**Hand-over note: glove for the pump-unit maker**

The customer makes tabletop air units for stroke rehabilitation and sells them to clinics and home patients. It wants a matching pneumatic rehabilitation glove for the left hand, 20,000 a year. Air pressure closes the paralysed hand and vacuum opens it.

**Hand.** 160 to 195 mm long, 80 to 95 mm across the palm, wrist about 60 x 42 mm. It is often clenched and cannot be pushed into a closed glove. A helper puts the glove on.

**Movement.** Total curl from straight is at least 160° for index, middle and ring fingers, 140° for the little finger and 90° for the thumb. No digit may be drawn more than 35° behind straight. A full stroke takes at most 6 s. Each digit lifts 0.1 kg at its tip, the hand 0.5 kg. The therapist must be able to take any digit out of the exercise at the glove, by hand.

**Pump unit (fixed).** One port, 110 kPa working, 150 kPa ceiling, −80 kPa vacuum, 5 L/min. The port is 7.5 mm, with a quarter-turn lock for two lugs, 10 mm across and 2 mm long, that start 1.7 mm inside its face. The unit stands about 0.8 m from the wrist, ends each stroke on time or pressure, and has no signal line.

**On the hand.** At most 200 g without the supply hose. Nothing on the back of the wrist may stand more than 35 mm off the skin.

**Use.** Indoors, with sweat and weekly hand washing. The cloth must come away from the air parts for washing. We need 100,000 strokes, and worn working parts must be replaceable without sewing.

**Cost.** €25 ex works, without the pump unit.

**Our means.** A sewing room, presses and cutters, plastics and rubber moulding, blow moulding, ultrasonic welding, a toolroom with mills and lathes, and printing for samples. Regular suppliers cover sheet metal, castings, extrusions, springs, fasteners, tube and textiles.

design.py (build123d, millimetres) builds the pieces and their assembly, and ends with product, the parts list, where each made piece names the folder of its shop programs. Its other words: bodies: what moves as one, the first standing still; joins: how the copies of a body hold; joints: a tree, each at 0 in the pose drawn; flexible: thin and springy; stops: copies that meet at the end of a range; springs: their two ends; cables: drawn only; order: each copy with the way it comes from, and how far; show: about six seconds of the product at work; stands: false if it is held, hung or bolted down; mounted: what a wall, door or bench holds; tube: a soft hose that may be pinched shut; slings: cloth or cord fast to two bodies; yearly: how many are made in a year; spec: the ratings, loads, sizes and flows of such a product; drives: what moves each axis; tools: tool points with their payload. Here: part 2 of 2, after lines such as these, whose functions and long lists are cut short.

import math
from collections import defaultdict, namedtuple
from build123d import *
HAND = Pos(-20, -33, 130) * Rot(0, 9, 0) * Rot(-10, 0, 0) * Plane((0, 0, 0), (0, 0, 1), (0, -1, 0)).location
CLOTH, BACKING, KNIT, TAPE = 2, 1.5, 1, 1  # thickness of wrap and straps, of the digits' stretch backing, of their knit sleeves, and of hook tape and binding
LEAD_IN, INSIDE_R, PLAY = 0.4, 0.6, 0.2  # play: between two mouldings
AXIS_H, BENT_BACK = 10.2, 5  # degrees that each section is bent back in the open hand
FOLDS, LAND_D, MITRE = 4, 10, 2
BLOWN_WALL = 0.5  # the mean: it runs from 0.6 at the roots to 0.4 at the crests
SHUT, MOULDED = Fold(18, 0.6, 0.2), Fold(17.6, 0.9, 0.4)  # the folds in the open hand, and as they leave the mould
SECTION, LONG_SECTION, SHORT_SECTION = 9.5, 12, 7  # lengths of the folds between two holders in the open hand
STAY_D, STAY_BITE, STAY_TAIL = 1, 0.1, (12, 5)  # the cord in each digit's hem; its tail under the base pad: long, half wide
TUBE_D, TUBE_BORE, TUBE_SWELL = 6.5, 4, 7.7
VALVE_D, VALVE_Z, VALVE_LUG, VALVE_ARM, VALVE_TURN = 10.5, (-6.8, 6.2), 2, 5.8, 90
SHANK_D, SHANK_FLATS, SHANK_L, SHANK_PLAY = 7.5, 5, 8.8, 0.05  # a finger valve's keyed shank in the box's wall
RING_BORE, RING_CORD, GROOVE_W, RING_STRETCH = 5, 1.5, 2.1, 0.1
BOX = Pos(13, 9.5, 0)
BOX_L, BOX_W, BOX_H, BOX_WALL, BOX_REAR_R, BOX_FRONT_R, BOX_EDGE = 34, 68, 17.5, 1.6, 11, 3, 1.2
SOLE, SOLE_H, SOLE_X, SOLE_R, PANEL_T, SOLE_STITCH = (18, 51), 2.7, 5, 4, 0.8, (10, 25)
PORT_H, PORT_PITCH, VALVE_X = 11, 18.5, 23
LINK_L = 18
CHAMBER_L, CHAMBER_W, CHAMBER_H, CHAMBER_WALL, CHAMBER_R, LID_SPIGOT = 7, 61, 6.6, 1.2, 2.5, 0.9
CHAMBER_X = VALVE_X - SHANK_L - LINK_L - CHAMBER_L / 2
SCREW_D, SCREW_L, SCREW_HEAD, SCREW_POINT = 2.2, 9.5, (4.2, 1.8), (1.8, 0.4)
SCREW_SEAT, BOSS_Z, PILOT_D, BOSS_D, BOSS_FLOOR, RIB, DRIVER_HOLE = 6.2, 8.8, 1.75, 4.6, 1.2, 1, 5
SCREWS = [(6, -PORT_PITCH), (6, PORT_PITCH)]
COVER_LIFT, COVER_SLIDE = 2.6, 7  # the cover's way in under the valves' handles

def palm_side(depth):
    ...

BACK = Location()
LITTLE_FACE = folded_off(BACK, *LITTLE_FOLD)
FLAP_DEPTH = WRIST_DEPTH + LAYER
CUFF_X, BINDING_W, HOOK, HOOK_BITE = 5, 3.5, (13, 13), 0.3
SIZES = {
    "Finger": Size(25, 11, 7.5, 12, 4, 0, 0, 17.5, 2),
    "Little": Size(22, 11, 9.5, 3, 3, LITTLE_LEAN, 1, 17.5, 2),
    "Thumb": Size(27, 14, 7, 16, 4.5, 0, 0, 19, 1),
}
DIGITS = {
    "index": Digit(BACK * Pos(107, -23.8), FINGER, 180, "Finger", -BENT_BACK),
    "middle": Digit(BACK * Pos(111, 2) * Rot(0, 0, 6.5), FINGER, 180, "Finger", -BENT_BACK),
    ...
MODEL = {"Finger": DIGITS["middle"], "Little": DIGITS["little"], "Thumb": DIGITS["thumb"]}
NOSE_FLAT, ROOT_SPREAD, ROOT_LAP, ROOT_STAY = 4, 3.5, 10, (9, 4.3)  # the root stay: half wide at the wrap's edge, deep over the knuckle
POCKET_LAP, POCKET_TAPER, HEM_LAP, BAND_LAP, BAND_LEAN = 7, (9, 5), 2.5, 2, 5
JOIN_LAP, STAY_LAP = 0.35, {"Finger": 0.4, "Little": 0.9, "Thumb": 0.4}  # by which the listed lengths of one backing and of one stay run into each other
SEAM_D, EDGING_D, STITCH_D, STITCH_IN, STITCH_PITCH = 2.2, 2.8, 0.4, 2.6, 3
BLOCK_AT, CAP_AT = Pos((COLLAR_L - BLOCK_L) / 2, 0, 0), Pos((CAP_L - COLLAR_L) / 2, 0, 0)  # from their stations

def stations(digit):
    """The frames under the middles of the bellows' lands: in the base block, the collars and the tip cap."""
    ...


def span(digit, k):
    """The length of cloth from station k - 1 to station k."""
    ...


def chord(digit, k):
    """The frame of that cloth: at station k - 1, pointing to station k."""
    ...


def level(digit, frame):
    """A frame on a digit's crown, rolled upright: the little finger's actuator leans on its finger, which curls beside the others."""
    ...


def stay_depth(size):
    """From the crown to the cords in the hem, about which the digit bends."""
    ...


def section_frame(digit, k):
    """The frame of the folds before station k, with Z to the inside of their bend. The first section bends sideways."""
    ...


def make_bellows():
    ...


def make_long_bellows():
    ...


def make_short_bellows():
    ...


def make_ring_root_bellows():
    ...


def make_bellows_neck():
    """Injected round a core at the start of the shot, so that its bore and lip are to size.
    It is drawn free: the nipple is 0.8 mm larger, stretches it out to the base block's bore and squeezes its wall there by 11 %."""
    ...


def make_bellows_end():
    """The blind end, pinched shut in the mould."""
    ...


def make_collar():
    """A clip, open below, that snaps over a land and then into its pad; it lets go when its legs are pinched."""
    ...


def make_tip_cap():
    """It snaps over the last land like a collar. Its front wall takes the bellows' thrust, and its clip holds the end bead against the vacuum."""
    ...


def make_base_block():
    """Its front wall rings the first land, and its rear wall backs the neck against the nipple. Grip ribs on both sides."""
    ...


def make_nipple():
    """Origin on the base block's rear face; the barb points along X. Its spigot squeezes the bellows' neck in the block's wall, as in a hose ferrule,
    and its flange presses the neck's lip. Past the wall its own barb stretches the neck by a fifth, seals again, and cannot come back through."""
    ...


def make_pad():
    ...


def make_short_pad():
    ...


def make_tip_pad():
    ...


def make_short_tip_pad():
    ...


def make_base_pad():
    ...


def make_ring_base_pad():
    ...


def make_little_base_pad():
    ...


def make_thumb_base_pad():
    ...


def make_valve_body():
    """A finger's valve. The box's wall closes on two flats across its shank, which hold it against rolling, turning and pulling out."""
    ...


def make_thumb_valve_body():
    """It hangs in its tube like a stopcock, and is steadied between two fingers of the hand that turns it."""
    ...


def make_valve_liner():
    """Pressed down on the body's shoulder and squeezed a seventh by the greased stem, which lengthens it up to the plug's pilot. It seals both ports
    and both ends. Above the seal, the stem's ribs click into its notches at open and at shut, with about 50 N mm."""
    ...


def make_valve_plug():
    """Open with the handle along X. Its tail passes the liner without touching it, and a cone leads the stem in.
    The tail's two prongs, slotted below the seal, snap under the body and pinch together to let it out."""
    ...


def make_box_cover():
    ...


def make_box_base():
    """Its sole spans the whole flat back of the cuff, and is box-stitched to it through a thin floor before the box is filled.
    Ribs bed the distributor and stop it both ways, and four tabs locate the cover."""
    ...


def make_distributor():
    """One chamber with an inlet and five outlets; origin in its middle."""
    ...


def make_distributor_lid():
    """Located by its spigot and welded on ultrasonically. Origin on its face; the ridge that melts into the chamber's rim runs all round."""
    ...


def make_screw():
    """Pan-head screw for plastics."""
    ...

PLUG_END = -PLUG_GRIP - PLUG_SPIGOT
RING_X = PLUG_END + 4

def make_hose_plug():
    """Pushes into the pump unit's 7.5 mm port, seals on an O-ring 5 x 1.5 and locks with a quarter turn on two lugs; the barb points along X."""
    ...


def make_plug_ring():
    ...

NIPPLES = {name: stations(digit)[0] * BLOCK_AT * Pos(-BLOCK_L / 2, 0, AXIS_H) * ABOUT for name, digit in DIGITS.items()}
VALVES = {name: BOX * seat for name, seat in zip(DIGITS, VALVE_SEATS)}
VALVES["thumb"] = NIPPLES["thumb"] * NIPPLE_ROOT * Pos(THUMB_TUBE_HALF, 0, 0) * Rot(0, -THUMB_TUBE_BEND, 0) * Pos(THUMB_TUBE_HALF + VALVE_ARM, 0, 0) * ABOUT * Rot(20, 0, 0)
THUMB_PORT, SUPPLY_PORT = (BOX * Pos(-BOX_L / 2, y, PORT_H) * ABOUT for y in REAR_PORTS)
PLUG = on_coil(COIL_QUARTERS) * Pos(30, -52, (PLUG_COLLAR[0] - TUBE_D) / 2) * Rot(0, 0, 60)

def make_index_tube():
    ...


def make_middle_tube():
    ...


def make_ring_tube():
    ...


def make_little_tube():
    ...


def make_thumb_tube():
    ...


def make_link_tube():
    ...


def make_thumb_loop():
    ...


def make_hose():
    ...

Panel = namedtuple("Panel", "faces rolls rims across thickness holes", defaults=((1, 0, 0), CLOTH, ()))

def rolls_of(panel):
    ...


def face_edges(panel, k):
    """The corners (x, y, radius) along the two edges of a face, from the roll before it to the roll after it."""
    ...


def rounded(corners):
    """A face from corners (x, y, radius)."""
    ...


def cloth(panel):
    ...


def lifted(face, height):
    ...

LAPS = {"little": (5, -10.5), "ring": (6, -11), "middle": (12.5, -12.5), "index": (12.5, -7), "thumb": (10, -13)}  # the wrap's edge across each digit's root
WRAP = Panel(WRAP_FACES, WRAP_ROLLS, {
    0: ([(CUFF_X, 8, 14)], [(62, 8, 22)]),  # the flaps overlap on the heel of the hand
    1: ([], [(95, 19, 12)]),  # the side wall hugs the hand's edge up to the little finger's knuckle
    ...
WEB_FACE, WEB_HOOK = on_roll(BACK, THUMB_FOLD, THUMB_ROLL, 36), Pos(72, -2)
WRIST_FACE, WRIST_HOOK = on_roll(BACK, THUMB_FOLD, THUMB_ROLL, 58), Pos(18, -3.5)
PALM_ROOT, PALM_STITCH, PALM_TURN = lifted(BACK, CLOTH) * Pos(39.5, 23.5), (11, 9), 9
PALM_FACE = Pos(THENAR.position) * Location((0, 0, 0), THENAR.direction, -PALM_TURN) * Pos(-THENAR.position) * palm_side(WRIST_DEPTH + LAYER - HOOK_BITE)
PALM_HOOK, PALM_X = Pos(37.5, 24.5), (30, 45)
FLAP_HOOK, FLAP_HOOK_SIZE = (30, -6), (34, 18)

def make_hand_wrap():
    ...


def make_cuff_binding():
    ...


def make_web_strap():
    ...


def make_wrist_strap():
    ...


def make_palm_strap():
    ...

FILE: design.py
def patch(size):
    long, wide = size[0] / 2, size[1] / 2
    return Panel([Location()], [], {0: ([(-long, -wide, 1.5), (long, -wide, 1.5)], [(-long, wide, 1.5), (long, wide, 1.5)])}, thickness=TAPE)


def make_hook_patch():
    return cloth(patch(HOOK))


def make_flap_hook():
    return cloth(patch(FLAP_HOOK_SIZE))


def hood(size, start, end, inset=0.0, spread=0.0, true_at=0.0):
    """The room that a digit's backing arches over, in its level frame: a crown that may lean, round shoulders and ends, and sides that slope out past the hem.
    spread: how much wider it grows on each side for each millimetre behind true_at."""
    s, slope = SIZES[size], math.tan(math.radians(SIZES[size].skirt))
    with BuildPart() as body:
        for z in (-s.hem - HEM_LAP, s.hem):
            less = (z + s.hem) * slope + inset
            (x0, y0), (x1, y1) = ((x, s.width / 2 - less + spread * (true_at - x)) for x in (start + less, end - less))
            radius = (s.width - NOSE_FLAT) / 2 - less - spread * (end - true_at)
            with BuildSketch(Plane.XY.offset(z)):
                add(rounded([(x, s.offset + y, radius) for x, y in ((x0, -y0), (x1, -y1), (x1, y1), (x0, y0))]))
        loft(ruled=True)
        crown = Plane(Rot(-s.lean, 0, 0)).offset(-inset)
        split(bisect_by=crown, keep=Keep.BOTTOM)
        fillet(body.faces().sort_by(Axis(crown.origin, crown.z_dir))[-1].edges(), s.shoulder - inset)
    return body.part


def backing_length(size, part):
    digit = MODEL[size]
    return span(digit, 2 if part == "root" else len(digit.sections)) + SIZES[size].nose * (part == "tip")


def backing_hood(size, part, inset=0.0):
    """Toward the wrap the root's sides spread out, so that it lies flat on the back of the hand."""
    length, past = backing_length(size, part), SIZES[size].width / 2
    if part == "root":
        return hood(size, -past, length + past, inset, ROOT_SPREAD / length, length)
    return hood(size, -past, length + past * (part != "tip"), inset)


def backing(size, part):
    """ONE blank of stretch-faced foam, whose root laps under the wrap. Between two pads its crown stretches by 4.5 mm as the digit curls, like the skin under it.
    It is listed in lengths, so that each can follow its own flexure, and without its lap."""
    s, length = SIZES[size], backing_length(size, part)
    outside, inside = backing_hood(size, part), backing_hood(size, part, BACKING)
    with BuildPart() as piece:
        add(outside)
        add(inside, mode=Mode.SUBTRACT)
        with Locations((-JOIN_LAP, s.offset, -s.hem)):
            Box(length + 2 * JOIN_LAP, s.width + PLAY, 2 * s.hem, align=(Align.MIN, Align.CENTER, Align.MIN), mode=Mode.INTERSECT)
    return piece.part


def make_finger_root_backing():
    return backing("Finger", "root")


def make_finger_backing():
    return backing("Finger", "middle")


def make_finger_tip_backing():
    return backing("Finger", "tip")


def make_little_root_backing():
    return backing("Little", "root")


def make_little_backing():
    return backing("Little", "middle")


def make_little_tip_backing():
    return backing("Little", "tip")


def make_thumb_root_backing():
    return backing("Thumb", "root")


def make_thumb_backing():
    return backing("Thumb", "middle")


def make_thumb_tip_backing():
    return backing("Thumb", "tip")


# The stay is each digit's tension member: ONE cord, sewn into the hem from under the base pad up one side, round the fingertip and back.
# It lies level with the wearer's joints, so the glove curls as the digit does, and the fingertip stays home in its pocket.
# It is listed in lengths like the backing
def cord(path):
    with BuildPart() as part:
        with BuildSketch(Plane(path @ 0, z_dir=path % 0)):
            Circle(STAY_D / 2)
        sweep(path=path)
    return part.part


def hem_line(size, side):
    """Where the cord lies on one side: y and z in the level frame."""
    s = SIZES[size]
    return s.offset + side * (s.width - BACKING) / 2, -stay_depth(size)


def stay(size):
    return cord(Edge.make_line((-STAY_LAP[size], 0, 0), (backing_length(size, "middle") + STAY_LAP[size], 0, 0)))


def root_stay(size):
    """It rises with the hem over the knuckle, and its two sides join in a loop under the wrap, where the base pad's stitches go through it."""
    s, length, (long, narrow), (wide, deep) = SIZES[size], backing_length(size, "root"), STAY_TAIL, ROOT_STAY
    under = lambda x, y: (Rot(-s.lean, 0, 0) * Rot(0, BENT_BACK / 2, 0) * Pos(x, y, STAY_BITE - CLOTH - STAY_D / 2)).position
    sides = []
    for side in (1, -1):
        y, z = hem_line(size, side)
        knuckle = (length / 2, y, max(z, -deep - y * math.tan(math.radians(s.lean))))
        sides.append([(length + STAY_LAP[size], y, z), knuckle, under(0, side * wide), under(narrow - long, side * narrow)])
    return cord(Edge.make_spline([Vector(at) for at in (*sides[0], under(-long, 0), *sides[1][::-1])]))


def tip_stay(size):
    (left, z), (right, _), end = hem_line(size, 1), hem_line(size, -1), backing_length(size, "tip") - BACKING / 2
    with BuildLine() as path:
        FilletPolyline((-STAY_LAP[size], left, z), (end, left, z), (end, right, z), (-STAY_LAP[size], right, z), radius=(left - right - NOSE_FLAT) / 2)
    return cord(path.wire())


def make_stay():
    return stay("Finger")


def make_short_stay():
    return stay("Little")


def make_finger_root_stay():
    return root_stay("Finger")


def make_finger_tip_stay():
    return tip_stay("Finger")


def make_little_root_stay():
    return root_stay("Little")


def make_little_tip_stay():
    return tip_stay("Little")


def make_thumb_root_stay():
    return root_stay("Thumb")


def make_thumb_tip_stay():
    return tip_stay("Thumb")


def sleeve(size):
    """The width of a digit's band and pocket, the depth of their rims inside the hem, and their own depth."""
    s = SIZES[size]
    return s.width - 2 * BACKING - 2 * HEM_LAP * math.tan(math.radians(s.skirt)) + LEAD_IN, s.hem - HEM_LAP, s.depth - s.hem + HEM_LAP


def band(size):
    """The loop under a digit, just behind its pocket. It is cut back on the palm side so that the digit can curl."""
    (width, rim, depth), length, lean = sleeve(size), backing_length(size, "middle"), math.radians(BAND_LEAN)
    radius = round((width / 2 * math.cos(lean) - depth * math.sin(lean)) / (1 - math.sin(lean)), 1)
    legs = [Pos(0, SIZES[size].offset + side * width / 2, -rim) * Rot(-side * (90 + BAND_LEAN), 0, 0) for side in (1, -1)]
    corners = [(-BAND_LAP, 0, 0)], [(length + BAND_LAP, 0, 0)]
    return Panel(legs, [(radius, 0, length)], {0: corners, 1: corners}, thickness=KNIT)


def make_finger_band():
    return cloth(band("Finger"))


def make_little_band():
    return cloth(band("Little"))


def make_thumb_band():
    return cloth(band("Thumb"))


def pocket_mouth(size):
    digit = MODEL[size]
    return -POCKET_LAP - (SIZES[size].pocket - 1) * span(digit, len(digit.sections))


def pocket_body(size, inset=0.0):
    """The room of a fingertip, open side down, as outlines that shrink toward its pad; origin under the last collar."""
    width, _, depth = sleeve(size)
    tip, rear = backing_length(size, "tip") - BACKING - LEAD_IN, pocket_mouth(size) - POCKET_LAP
    with BuildPart() as body:
        for turn in (0, 18, 36, 54, 72):
            c, h = math.cos(math.radians(turn)), math.sin(math.radians(turn)) / math.sin(math.radians(72))
            front, wide = tip - inset * (1 + h / 4) * c - (1 - c) * POCKET_TAPER[0] - h ** 2 * POCKET_TAPER[1], (width / 2 - inset) * c
            with BuildSketch(Plane.XY.offset((depth - inset) * h)):
                add(rounded([(rear, -wide, 0), (front, -wide, wide * 0.85), (front, wide, wide * 0.85), (rear, wide, 0)]))
        loft()
    return body.part


def pocket(size):
    """Stretch knit, shaped on a finger form and sewn by its rim into the backing's hem. The digit is pushed fully home, so it lies under every flexure
    and is held over 50 mm (little finger 45, thumb 36) and by its band; over the whole stroke it creeps 6 mm at most, which the knit takes up."""
    outside, inside = pocket_body(size), pocket_body(size, KNIT)
    with BuildPart() as part:
        add(outside)
        add(inside, mode=Mode.SUBTRACT)
        split(bisect_by=Plane.YZ.offset(pocket_mouth(size)))
    return part.part


def make_finger_pocket():
    return pocket("Finger")


def make_little_pocket():
    return pocket("Little")


def make_thumb_pocket():
    return pocket("Thumb")


# ---------------------------------------------------------------- where each copy sits, and what it moves with
places, bodies = defaultdict(list), {"hand": []}
joins, joints, stops, drives, slings, springs, tools, seams = ([] for _ in range(8))
THREAD, BLACK_THREAD = "#1c2a78 fabric", "#141416 fabric"


def put(piece, place, body="hand"):
    places[piece].append(HAND * place)
    bodies.setdefault(body, []).append(name := f"{piece}-{len(places[piece])}")
    return name


def point(place, x=0, y=0, z=0):
    return list((HAND * place * Pos(x, y, z)).position)


def way(place, x=0, y=0, z=0):
    return list(Vector(point(place, x, y, z)) - Vector(point(place)))


def step(copy, place, direction, travel=30):
    return {"put": [copy], "from": way(place, *direction), "travel": travel}


def box_stitch(place, long, wide):
    """Four rows of stitches on a face."""
    sides = [(lifted(place, STITCH_D / 2) * Rot(0, 0, turn), *((wide, long) if turn % 180 else (long, wide))) for turn in range(0, 360, 90)]
    return [{"d": STITCH_D, "finish": THREAD, "through": [["hand", point(side, x, off / 2), way(side, *AHEAD)] for x in (-run / 2, run / 2)]} for side, run, off in sides]


def edging():
    """The rolled edge of the wrap: round both flaps, along the hand's edge and round the thumb's opening."""
    rolls, rows = rolls_of(WRAP), []
    for k, face in enumerate(WRAP.faces):
        if face in (LITTLE_FACE, BACK):
            continue
        (low, high), plane = face_edges(WRAP, k), Plane(face).offset(-CLOTH / 2)
        arm = lambda roll: plane.z_dir * (roll.radius - CLOTH / 2)
        closed = [(roll.ends[0] + roll.ends[1]) / 2 + arm(roll) for roll in rolls[max(k - 1, 0):k + 1]] + [DIGITS["thumb"].root.position]
        rows += [edge for edge in (plane * rounded(low + high[::-1])).edges() if (edge @ 0.5).X > CUFF_X + PLAY and all(edge.distance_to(at) > CLOTH for at in closed)]
        rows += [Edge.make_three_point_arc(*(roll.ends[1] + arm(roll).rotate(roll.axis, roll.angle * share) for share in (0, 0.5, 1))) for roll in rolls[k:k + 1]]
    return [{"d": EDGING_D, "finish": BLACK_THREAD, "through": [["hand", point(BACK, *(edge @ share)), way(BACK, *(edge % share))] for share in (0, 0.5, 1)]} for edge in rows]


def zigzag(name):
    """The row of stitches across the lap where a digit's backing meets the wrap."""
    left, right = LAPS[name]
    knots = [DIGITS[name].root * Pos((-1) ** n * STITCH_PITCH / 2 - STITCH_IN, right + n * STITCH_PITCH / 2, 0) for n in range(int(2 * (left - right) / STITCH_PITCH) + 1)]
    return {"d": STITCH_D, "finish": THREAD, "through": [["hand", point(at), way(at, 0, 1, 0)] for at in knots]}


UP, DOWN, AHEAD, BEHIND = (0, 0, 1), (0, 0, -1), (1, 0, 0), (-1, 0, 0)

# The hook patches (moulded hook, 25 N/cm2 in shear) also grip the wrap's loops; only their stitches are listed
wrap, binding, base = put("Hand wrap", BACK), put("Cuff binding", BACK), put("Box base", BOX)
flap_hook = put("Flap hook", palm_side(FLAP_DEPTH - CLOTH) * Pos(*FLAP_HOOK))
joins += [[wrap, binding, "sew"], [wrap, flap_hook, "sew"], [wrap, base, "sew"]]
seams += box_stitch(BOX * Pos(SOLE_X, 0, PANEL_T), *SOLE_STITCH)
sewing = [{"put": [wrap]}, step(flap_hook, BACK, AHEAD, 100), {"put": [binding], "in_place": "wound"}]
for piece, face, at in (("Web strap", WEB_FACE, WEB_HOOK), ("Wrist strap", WRIST_FACE, WRIST_HOOK), ("Palm strap", PALM_FACE, PALM_HOOK)):
    strap, hook = put(piece, BACK), put("Hook patch", lifted(face * at, -CLOTH))
    joins += [[wrap, strap, "sew"], [strap, hook, "sew"]]
    sewing += [step(hook, face, UP), {"put": [strap], "in_place": "wound"}]
    seams += box_stitch(face * at, *(side - 2 for side in HOOK))
seams += box_stitch(PALM_ROOT, *PALM_STITCH) + edging()
sewing.append(step(base, BOX, UP))

# A section's torque: the pressure on its mean bore, less what the folds' narrowing and the backing's stretch take at full curl, times its height over the stay.
# The folds are at their free length in the fist, with 9 to 16 % of strain; 5 N of the vacuum's pull are left when they are shut, at -60 kPa and 17 to 19 %.
# Held shut under pressure, as the first section is, they reach 21 to 28 % and lie on each other.
BORE_AREA, STRETCH_N = math.pi / 4 * ((SHUT.crest_d + LAND_D) / 2 - BLOWN_WALL) ** 2, 4
RATED_KPA, PEAK_KPA, STROKE_S = 110, 150, 3
SECTION_NAMES = {SECTION: "Bellows", LONG_SECTION: "Long bellows", SHORT_SECTION: "Short bellows"}
actuators, flexures, nipples, air_ends = {}, {}, {}, {}


def torque(kpa, lever):
    return round((kpa / 1000 * BORE_AREA - STRETCH_N) * lever / 1000, 2)


def overlock(name, digit, link):
    """The seam round a digit's hem, from crotch to crotch: its roll over the stay, the looper thread round that, and the needle's row."""
    s, last = SIZES[digit.size], len(digit.sections)
    hem = lambda frame: level(digit, frame) * Pos(0, s.offset, -s.hem)
    frames, radius = [hem(frame) for frame in stations(digit)], (s.width - NOSE_FLAT) / 2
    first = {"index": (3, 2), "little": (2, 3), "thumb": (2, 2)}.get(name, (4, 4))
    # Each knot: its body, and a frame on the hem with X along the seam and Y outward.
    left, right = ([(link(k), frames[k] * Rot(0, 0, turn) * Pos(0, s.width / 2, 0)) for k in range(start, last)] for turn, start in zip((0, 180), first))
    nose = hem(chord(digit, last)) * Pos(backing_length(digit.size, "tip") - radius, 0, 0)
    knots = left + [(link(last), nose * Pos(0, math.copysign(NOSE_FLAT / 2, 90 - turn), 0) * Rot(0, 0, -turn) * Pos(0, radius, 0)) for turn in range(0, 181, 20)] + right[::-1]
    rows = [{"d": d, "finish": THREAD, "through": [[body, point(at, 0, out, z), way(at, *AHEAD)] for body, at in knots]}
            for d, out, z in ((SEAM_D, 0, 0), (STITCH_D, STITCH_D / 4 - STITCH_IN * math.tan(math.radians(s.skirt)), STITCH_IN))]
    loops = []
    for (body, at), (next_body, to) in zip(knots, knots[1:]):
        run = to.position - at.position
        count = 2 * max(1, round(run.length / STITCH_PITCH))
        for n in range(count):
            on, near, share = (body, at, n / count) if n < count / 2 else (next_body, to, n / count - 1)
            side, here = (-1) ** n, Pos(run * share) * near
            loops.append([on, point(here, 0, 0, side * (SEAM_D + STITCH_D) / 2), way(here, 0.4, side, 0)])
    return [*rows, {"d": STITCH_D, "finish": THREAD, "through": loops}]


def pad_of(name, k):
    """The pad at station k; the base pad carries the first collar too."""
    digit = DIGITS[name]
    if k == 1:
        return "Base pad" if name in ("index", "middle") else f"{name.title()} base pad"
    return ("short " * (SHORT_SECTION in digit.sections) + "tip " * (k == len(digit.sections)) + "pad").capitalize()


for name, digit in DIGITS.items():
    frames, last, size = stations(digit), len(digit.sections), SIZES[digit.size]
    link = lambda k: f"{name} {k}" if k > 1 else "hand"
    kinds = [("Base block", BLOCK_AT), *[("Collar", Location())] * (last - 1), ("Tip cap", CAP_AT)]
    holders = [put(kind, frames[k] * at, link(k)) for k, (kind, at) in enumerate(kinds)]
    pads = [put(pad_of(name, k), frames[k], link(k)) for k in range(1, last + 1)]
    pads.insert(0, pads[0])
    nipples[name] = put("Nipple", NIPPLES[name])
    neck, end = put("Bellows neck", lifted(frames[0], AXIS_H)), put("Bellows end", lifted(frames[last], AXIS_H), link(last))
    # Nothing is glued: an actuator unsnaps from its pads, so that the cloth can be washed and a worn bellows changed.
    joins += [[shoe, holder, "snap"] for shoe, holder in zip(pads, holders)]
    joins += [[wrap, pads[0], "sew"], [holders[0], neck, "snap"], [neck, nipples[name], "press"], [holders[last], end, "snap"]]
    cloths, moulding, cords = [wrap, wrap], [{"put": [neck]}], []
    for k in range(1, last + 1):
        section = put("Ring root bellows" if (name, k) == ("ring", 1) else SECTION_NAMES[digit.sections[k - 1]], section_frame(digit, k), link(k - 1))
        joins += [[holder, section, "snap"] for holder in holders[k - 1:k + 1]]
        moulding.append(step(section, frames[k - 1], AHEAD))  # the lengths come as one moulding
        if k == 1:  # the base pad holds the first section at its length, on the back of the hand
            continue
        lie, part = level(digit, chord(digit, k)), "root " if k == 2 else "tip " if k == last else ""
        cloths.append(put(f"{digit.size} {part}backing", lie, link(k)))
        joins += [[cloths[k], other, "sew"] for other in (pads[k - 1], pads[k], *[wrap] * (k == 2))]
        sewing.append(step(cloths[k], lie, UP))
        stays = [put(f"{digit.size} {part}stay", lie, link(k))] if part else [
            put("Short stay" if SHORT_SECTION in digit.sections else "Stay", lie * Pos(0, *hem_line(digit.size, side)), link(k)) for side in (1, -1)]
        joins += [[length, other, "sew"] for length in stays for other in cloths[k - 1:]]
        slings += [[length, link(k - 1), link(k)] for length in stays]
        cords += [{"put": [length], "in_place": "threaded"} for length in stays]
        travel, depth = BENT_BACK + digit.curl / (last - 1), ROOT_STAY[1] if k == 2 else stay_depth(digit.size)
        flexures[link(k)], lever = travel, AXIS_H * math.cos(math.radians(size.lean)) + depth
        # A digit bends all along its length, and its sections share one air space; here each is a hinge with a drive of its own
        joints.append({"name": link(k), "type": "hinge", "on": link(k - 1), "moves": link(k), "at": point(lie, span(digit, k) / 2, size.offset, -depth),
                       "axis": way(lie, 0, 1, 0), "range": [0, travel], "flexes": cloths[k]})
        stops.append({"joint": link(k), "at": 0, "between": [pads[k], pads[k - 1]]})
        drives.append({"joint": link(k), "by": [section, cloths[k]],  # no case and rod: the section pushes, and the backing's stay holds back
                       "rated": torque(RATED_KPA, lever), "peak": torque(PEAK_KPA, lever), "speed": round(travel / STROKE_S)})
        # The folds are an air spring, seated in both holders.
        springs.append({"copy": section, "from": [link(k - 1), point(frames[k - 1], 0, 0, AXIS_H)], "to": [link(k), point(frames[k], 0, 0, AXIS_H)]})
    sewing += [*cords, *(step(pads[k], frames[k], UP) for k in range(1, last + 1))]
    mouth, rim = last - size.pocket, Pos(0, size.offset, 0) * palm_side(sleeve(digit.size)[1])
    for piece, start, stop, lie in (("pocket", mouth, last, level(digit, frames[last - 1]) * rim), ("band", mouth - 2, mouth - 1, level(digit, chord(digit, mouth - 1)))):
        knit = put(f"{digit.size} {piece}", lie, link(start if piece == "pocket" else stop))
        joins += [[knit, cloths[k], "sew"] for k in range(start, stop + 1)]
        slings.append([knit, link(start), link(stop)])
        sewing.append(step(knit, level(digit, chord(digit, stop)), DOWN))
    seams += [*overlock(name, digit, link), zigzag(name)]
    clips = [step(holders[k], frames[k], UP) for k in range(1, last + 1)]
    build = [*moulding, step(end, frames[last], AHEAD), *clips, step(holders[0], frames[0], BEHIND), step(nipples[name], frames[0], BEHIND)]
    actuators[name] = {"group": f"{name} actuator", "steps": build}
    tools.append({"on": holders[last], "at": point(frames[last] * CAP_AT, 0, 0, -size.depth / 2), "payload_kg": 0.1})
    air_ends[name] = point(frames[last], 1, 0, AXIS_H)

cover = put("Box cover", BOX)
distributor = put("Distributor", BOX * Pos(CHAMBER_X, 0, PORT_H))
lid = put("Distributor lid", BOX * Pos(CHAMBER_X, 0, PORT_H + CHAMBER_H / 2))
screws = [put("Screw", BOX * Pos(*at, SCREW_SEAT) * Rot(180, 0, 0)) for at in SCREWS]
joins.append([distributor, lid, "weld"])
manifold, piping = [{"put": [distributor]}, step(lid, BOX, UP)], []
# Tubes are stretched over barbs ("press"), and the thumb's loop is bent to go on ("threaded")
for name, place in VALVES.items():
    valve = put("Thumb valve body" if name == "thumb" else "Valve body", place)
    liner, plug, branch = put("Valve liner", place), put("Valve plug", place, f"{name} valve"), put(f"{name.title()} tube", BACK)
    feed = put("Thumb loop", BACK) if name == "thumb" else put("Link tube", place * Pos(-SHANK_L - LINK_L, 0, 0))
    joins += [[distributor, feed, "press"], [feed, valve, "press"], [valve, branch, "press"], [branch, nipples[name], "press"]]
    joins += [[valve, liner, "press"], [valve, plug, "snap"]]  # the snap only keeps the plug in, and lets it turn
    joints.append({"name": f"{name} valve", "type": "hinge", "on": "hand", "moves": f"{name} valve", "at": point(place), "axis": way(place, *UP),
                   "range": [0, VALVE_TURN], "holds_by": [liner, plug]})
    stops += [{"joint": f"{name} valve", "at": at, "between": [plug, valve]} for at in (0, VALVE_TURN)]
    stopcock = {"group": f"{name} stopcock", "steps": [{"put": [valve]}, step(liner, place, UP), step(plug, place, UP)]}  # pressed together on an anvil
    if name == "thumb":
        thumb_side = [actuators[name], {"put": ["@thumb actuator"]}, step(branch, NIPPLES[name], AHEAD), stopcock, step("@thumb stopcock", place, BEHIND)]
        piping += [{"group": "thumb side", "steps": thumb_side}, step("@thumb side", stations(DIGITS[name])[3], UP), {"put": [feed], "in_place": "threaded"}]
    else:
        manifold += [step(feed, place, AHEAD), stopcock, step(f"@{name} stopcock", place, AHEAD), step(branch, place, AHEAD),
                     actuators[name], step(f"@{name} actuator", NIPPLES[name], BEHIND)]
hose, hose_plug, ring = put("Hose", BACK), put("Hose plug", PLUG), put("Plug ring", PLUG * Pos(RING_X, 0, 0) * Rot(0, 90, 0))
joins += [[distributor, hose, "press"], [hose, hose_plug, "press"]]

# The fingers' air side and the thumb's are each built whole, valves included, and leak-tested on the bench with the valves open and shut.
# Then they are laid into the box and snapped into the pads, and the cover slides in under the handles.
order = [*sewing, {"group": "air side", "steps": manifold}, step("@air side", BOX, UP),
         {"put": [cover], "path": [way(BOX, 0, 0, COVER_LIFT), way(BOX, -COVER_SLIDE, 0, 0), way(BOX, 0, 0, BOX_H)]},
         *[{"put": [screw], "path": [way(BOX, 0, 0, -2 * SCREW_L), way(BOX, -BOX_L, 0, 0)]} for screw in screws],
         *piping, step(hose, SUPPLY_PORT, AHEAD), step(hose_plug, PLUG, BEHIND), step(ring, PLUG, BEHIND)]


def copies(piece, shape):
    return [place * shape for place in places[piece]]


if __name__ == "__main__":
    assembly = Compound(children=[
        *copies("Hand wrap", make_hand_wrap()),  # Hand wrap
        *copies("Cuff binding", make_cuff_binding()),  # Cuff binding
        *copies("Flap hook", make_flap_hook()),  # Flap hook
        *copies("Web strap", make_web_strap()),  # Web strap
        *copies("Wrist strap", make_wrist_strap()),  # Wrist strap
        *copies("Palm strap", make_palm_strap()),  # Palm strap
        *copies("Hook patch", make_hook_patch()),  # Hook patch
        *copies("Finger root backing", make_finger_root_backing()),  # Finger root backing
        *copies("Finger backing", make_finger_backing()),  # Finger backing
        *copies("Finger tip backing", make_finger_tip_backing()),  # Finger tip backing
        *copies("Little root backing", make_little_root_backing()),  # Little root backing
        *copies("Little backing", make_little_backing()),  # Little backing
        *copies("Little tip backing", make_little_tip_backing()),  # Little tip backing
        *copies("Thumb root backing", make_thumb_root_backing()),  # Thumb root backing
        *copies("Thumb backing", make_thumb_backing()),  # Thumb backing
        *copies("Thumb tip backing", make_thumb_tip_backing()),  # Thumb tip backing
        *copies("Finger pocket", make_finger_pocket()),  # Finger pocket
        *copies("Little pocket", make_little_pocket()),  # Little pocket
        *copies("Thumb pocket", make_thumb_pocket()),  # Thumb pocket
        *copies("Finger band", make_finger_band()),  # Finger band
        *copies("Little band", make_little_band()),  # Little band
        *copies("Thumb band", make_thumb_band()),  # Thumb band
        *copies("Stay", make_stay()),  # Stay
        *copies("Short stay", make_short_stay()),  # Short stay
        *copies("Finger root stay", make_finger_root_stay()),  # Finger root stay
        *copies("Finger tip stay", make_finger_tip_stay()),  # Finger tip stay
        *copies("Little root stay", make_little_root_stay()),  # Little root stay
        *copies("Little tip stay", make_little_tip_stay()),  # Little tip stay
        *copies("Thumb root stay", make_thumb_root_stay()),  # Thumb root stay
        *copies("Thumb tip stay", make_thumb_tip_stay()),  # Thumb tip stay
        *copies("Base pad", make_base_pad()),  # Base pad
        *copies("Ring base pad", make_ring_base_pad()),  # Ring base pad
        *copies("Little base pad", make_little_base_pad()),  # Little base pad
        *copies("Thumb base pad", make_thumb_base_pad()),  # Thumb base pad
        *copies("Pad", make_pad()),  # Pad
        *copies("Short pad", make_short_pad()),  # Short pad
        *copies("Tip pad", make_tip_pad()),  # Tip pad
        *copies("Short tip pad", make_short_tip_pad()),  # Short tip pad
        *copies("Base block", make_base_block()),  # Base block
        *copies("Nipple", make_nipple()),  # Nipple
        *copies("Collar", make_collar()),  # Collar
        *copies("Tip cap", make_tip_cap()),  # Tip cap
        *copies("Bellows", make_bellows()),  # Bellows
        *copies("Long bellows", make_long_bellows()),  # Long bellows
        *copies("Short bellows", make_short_bellows()),  # Short bellows
        *copies("Ring root bellows", make_ring_root_bellows()),  # Ring root bellows
        *copies("Bellows neck", make_bellows_neck()),  # Bellows neck
        *copies("Bellows end", make_bellows_end()),  # Bellows end
        *copies("Box base", make_box_base()),  # Box base
        *copies("Box cover", make_box_cover()),  # Box cover
        *copies("Distributor", make_distributor()),  # Distributor
        *copies("Distributor lid", make_distributor_lid()),  # Distributor lid
        *copies("Screw", make_screw()),  # Screw
        *copies("Valve body", make_valve_body()),  # Valve body
        *copies("Thumb valve body", make_thumb_valve_body()),  # Thumb valve body
        *copies("Valve plug", make_valve_plug()),  # Valve plug
        *copies("Valve liner", make_valve_liner()),  # Valve liner
        *copies("Link tube", make_link_tube()),  # Link tube
        *copies("Index tube", make_index_tube()),  # Index tube
        *copies("Middle tube", make_middle_tube()),  # Middle tube
        *copies("Ring tube", make_ring_tube()),  # Ring tube
        *copies("Little tube", make_little_tube()),  # Little tube
        *copies("Thumb tube", make_thumb_tube()),  # Thumb tube
        *copies("Thumb loop", make_thumb_loop()),  # Thumb loop
        *copies("Hose", make_hose()),  # Hose
        *copies("Hose plug", make_hose_plug()),  # Hose plug

        *copies("Plug ring", make_plug_ring()),  # Plug ring
    ])


def made(names, material, finish, **more):
    return {name: {"folder": name.lower().replace(" ", "_"), "material": material, "finish": finish, **more} for name in names}


def curl(**shares):
    """Each named digit at that share of its range."""
    return {joint: round(travel * shares[joint.split()[0]], 1) for joint, travel in flexures.items() if joint.split()[0] in shares}


BLUE_CLOTH, BLACK_CLOTH, BLACK, BLUE = "#2848c0 fabric", "#1e1e20 fabric", "#222226 plastic", "#1f6fd8 plastic"
BELLOWS_GRADE = "TPV (PP/EPDM elastomer), blow-moulding grade, 87 Shore A, E = 35 MPa"
OPEN = curl(**dict.fromkeys(DIGITS, 0))
product = {
    "name": "Pneumatic hand rehabilitation glove",
    "yearly": 20000,
    "pieces": {
        **made(["Hand wrap", "Flap hook", "Hook patch"], "fabric", BLACK_CLOTH),
        "Cuff binding": {"bought": "fold-over elastic binding 10 mm, cut to length", "material": "fabric", "finish": BLACK_CLOTH},
        **made(["Web strap", "Wrist strap", "Palm strap"], "fabric", BLUE_CLOTH),
        # The backing is neoprene foam faced with jersey that stretches along the digit and is firm across it; the sleeves are stretch knit
        **made([f"{size} {part}backing" for size in SIZES for part in ("root ", "", "tip ")], "fabric", BLUE_CLOTH, flexible=True),
        **made([f"{size} {part}" for size in SIZES for part in ("pocket", "band")], "fabric", BLUE_CLOTH),
        **{name: {"bought": f"braided polyester cord {STAY_D} mm, 250 N, cut to length: 300 mm a finger, 235 the little finger or the thumb",
                  "material": "fabric", "finish": THREAD}
           for name in ["Stay", "Short stay", *(f"{size} {part} stay" for size in SIZES for part in ("root", "tip"))]},
        **made(["Base pad", "Ring base pad", "Little base pad", "Thumb base pad", "Pad", "Short pad", "Tip pad", "Short tip pad"], "TPU", BLUE),
        # The whole bellows is of one TPE, that of blown steering boots, which has no yield point.
        **made(["Bellows neck"], "TPE", BLACK, flexible=True, grade=BELLOWS_GRADE),
        **made([*SECTION_NAMES.values(), "Ring root bellows", "Bellows end"], "LDPE", BLACK, flexible=True, grade=BELLOWS_GRADE),
        **made(["Base block", "Nipple", "Tip cap", "Box cover", "Distributor", "Distributor lid"], "ABS", BLACK),
        **made(["Collar", "Box base"], "PP", BLACK),
        **made(["Valve body", "Thumb valve body"], "acetal (POM)", BLACK),
        **made(["Valve liner"], "rubber NBR", "black rubber"),
        **made(["Valve plug", "Hose plug"], "acetal (POM)", "white plastic"),
        **{name: {"bought": f"silicone air tube {TUBE_BORE} x {TUBE_D}, 70 Shore A, cut to length", "material": "silicone", "finish": "black rubber", "tube": TUBE_D, "flexible": True}
           for name in ["Link tube", *(f"{digit.title()} tube" for digit in DIGITS), "Thumb loop", "Hose"]},
        "Screw": {"bought": f"TAPPING {SCREW_D}x{SCREW_L}"},
        "Plug ring": {"bought": f"ORING {RING_BORE}x{RING_CORD}"},
    },
    "bodies": bodies, "joins": joins, "joints": joints, "stops": stops, "drives": drives, "slings": slings, "springs": springs, "tools": tools, "order": order,
    # The glove carries no electrics. Its supply is air, +150 to -80 kPa at 5 L/min, from a pump unit on the table, which is left out:
    # hose plug, hose, distributor, then for each digit a tube, hand valve, tube, nipple and its bellows, up to the blind end.
    # Pressure curls a digit, vacuum opens it, a shut valve holds it, and a quarter turn of the plug frees it and vents all that are open.
    "cables": seams,
    "stands": False, "mounted": [wrap],  # nothing is bolted down: the wearer's hand holds the wrap
    "show": [
        {"move": curl(index=0.7, middle=0.75, ring=0.75, little=0.75, thumb=0.42), "seconds": 1.2},
        {"move": OPEN, "seconds": 0.9},
        {"move": {"thumb valve": VALVE_TURN}, "seconds": 0.4},
        {"move": curl(index=1, middle=1, ring=1, little=1), "seconds": 1.2},
        {"move": OPEN, "seconds": 0.9},
        {"move": {f"{name} valve": VALVE_TURN * (name != "thumb") for name in DIGITS}, "seconds": 0.5},
        {"move": curl(thumb=1), "seconds": 1},
        {"move": OPEN, "seconds": 0.8},
    ],
    "spec": {
        "grams": 170,
        "loads": [{"in": copy, "bar": PEAK_KPA / 100} for copy in (distributor, "Bellows-1", "Valve body-1")],
        "flows": [{"of": "air", "bar": PEAK_KPA / 100, "in": point(PLUG, PLUG_END + 1), "out": end,
                   "open": {f"{name} valve": 0}, "shut": {f"{name} valve": VALVE_TURN}, "bore": 2} for name, end in air_ends.items()],
    },
}
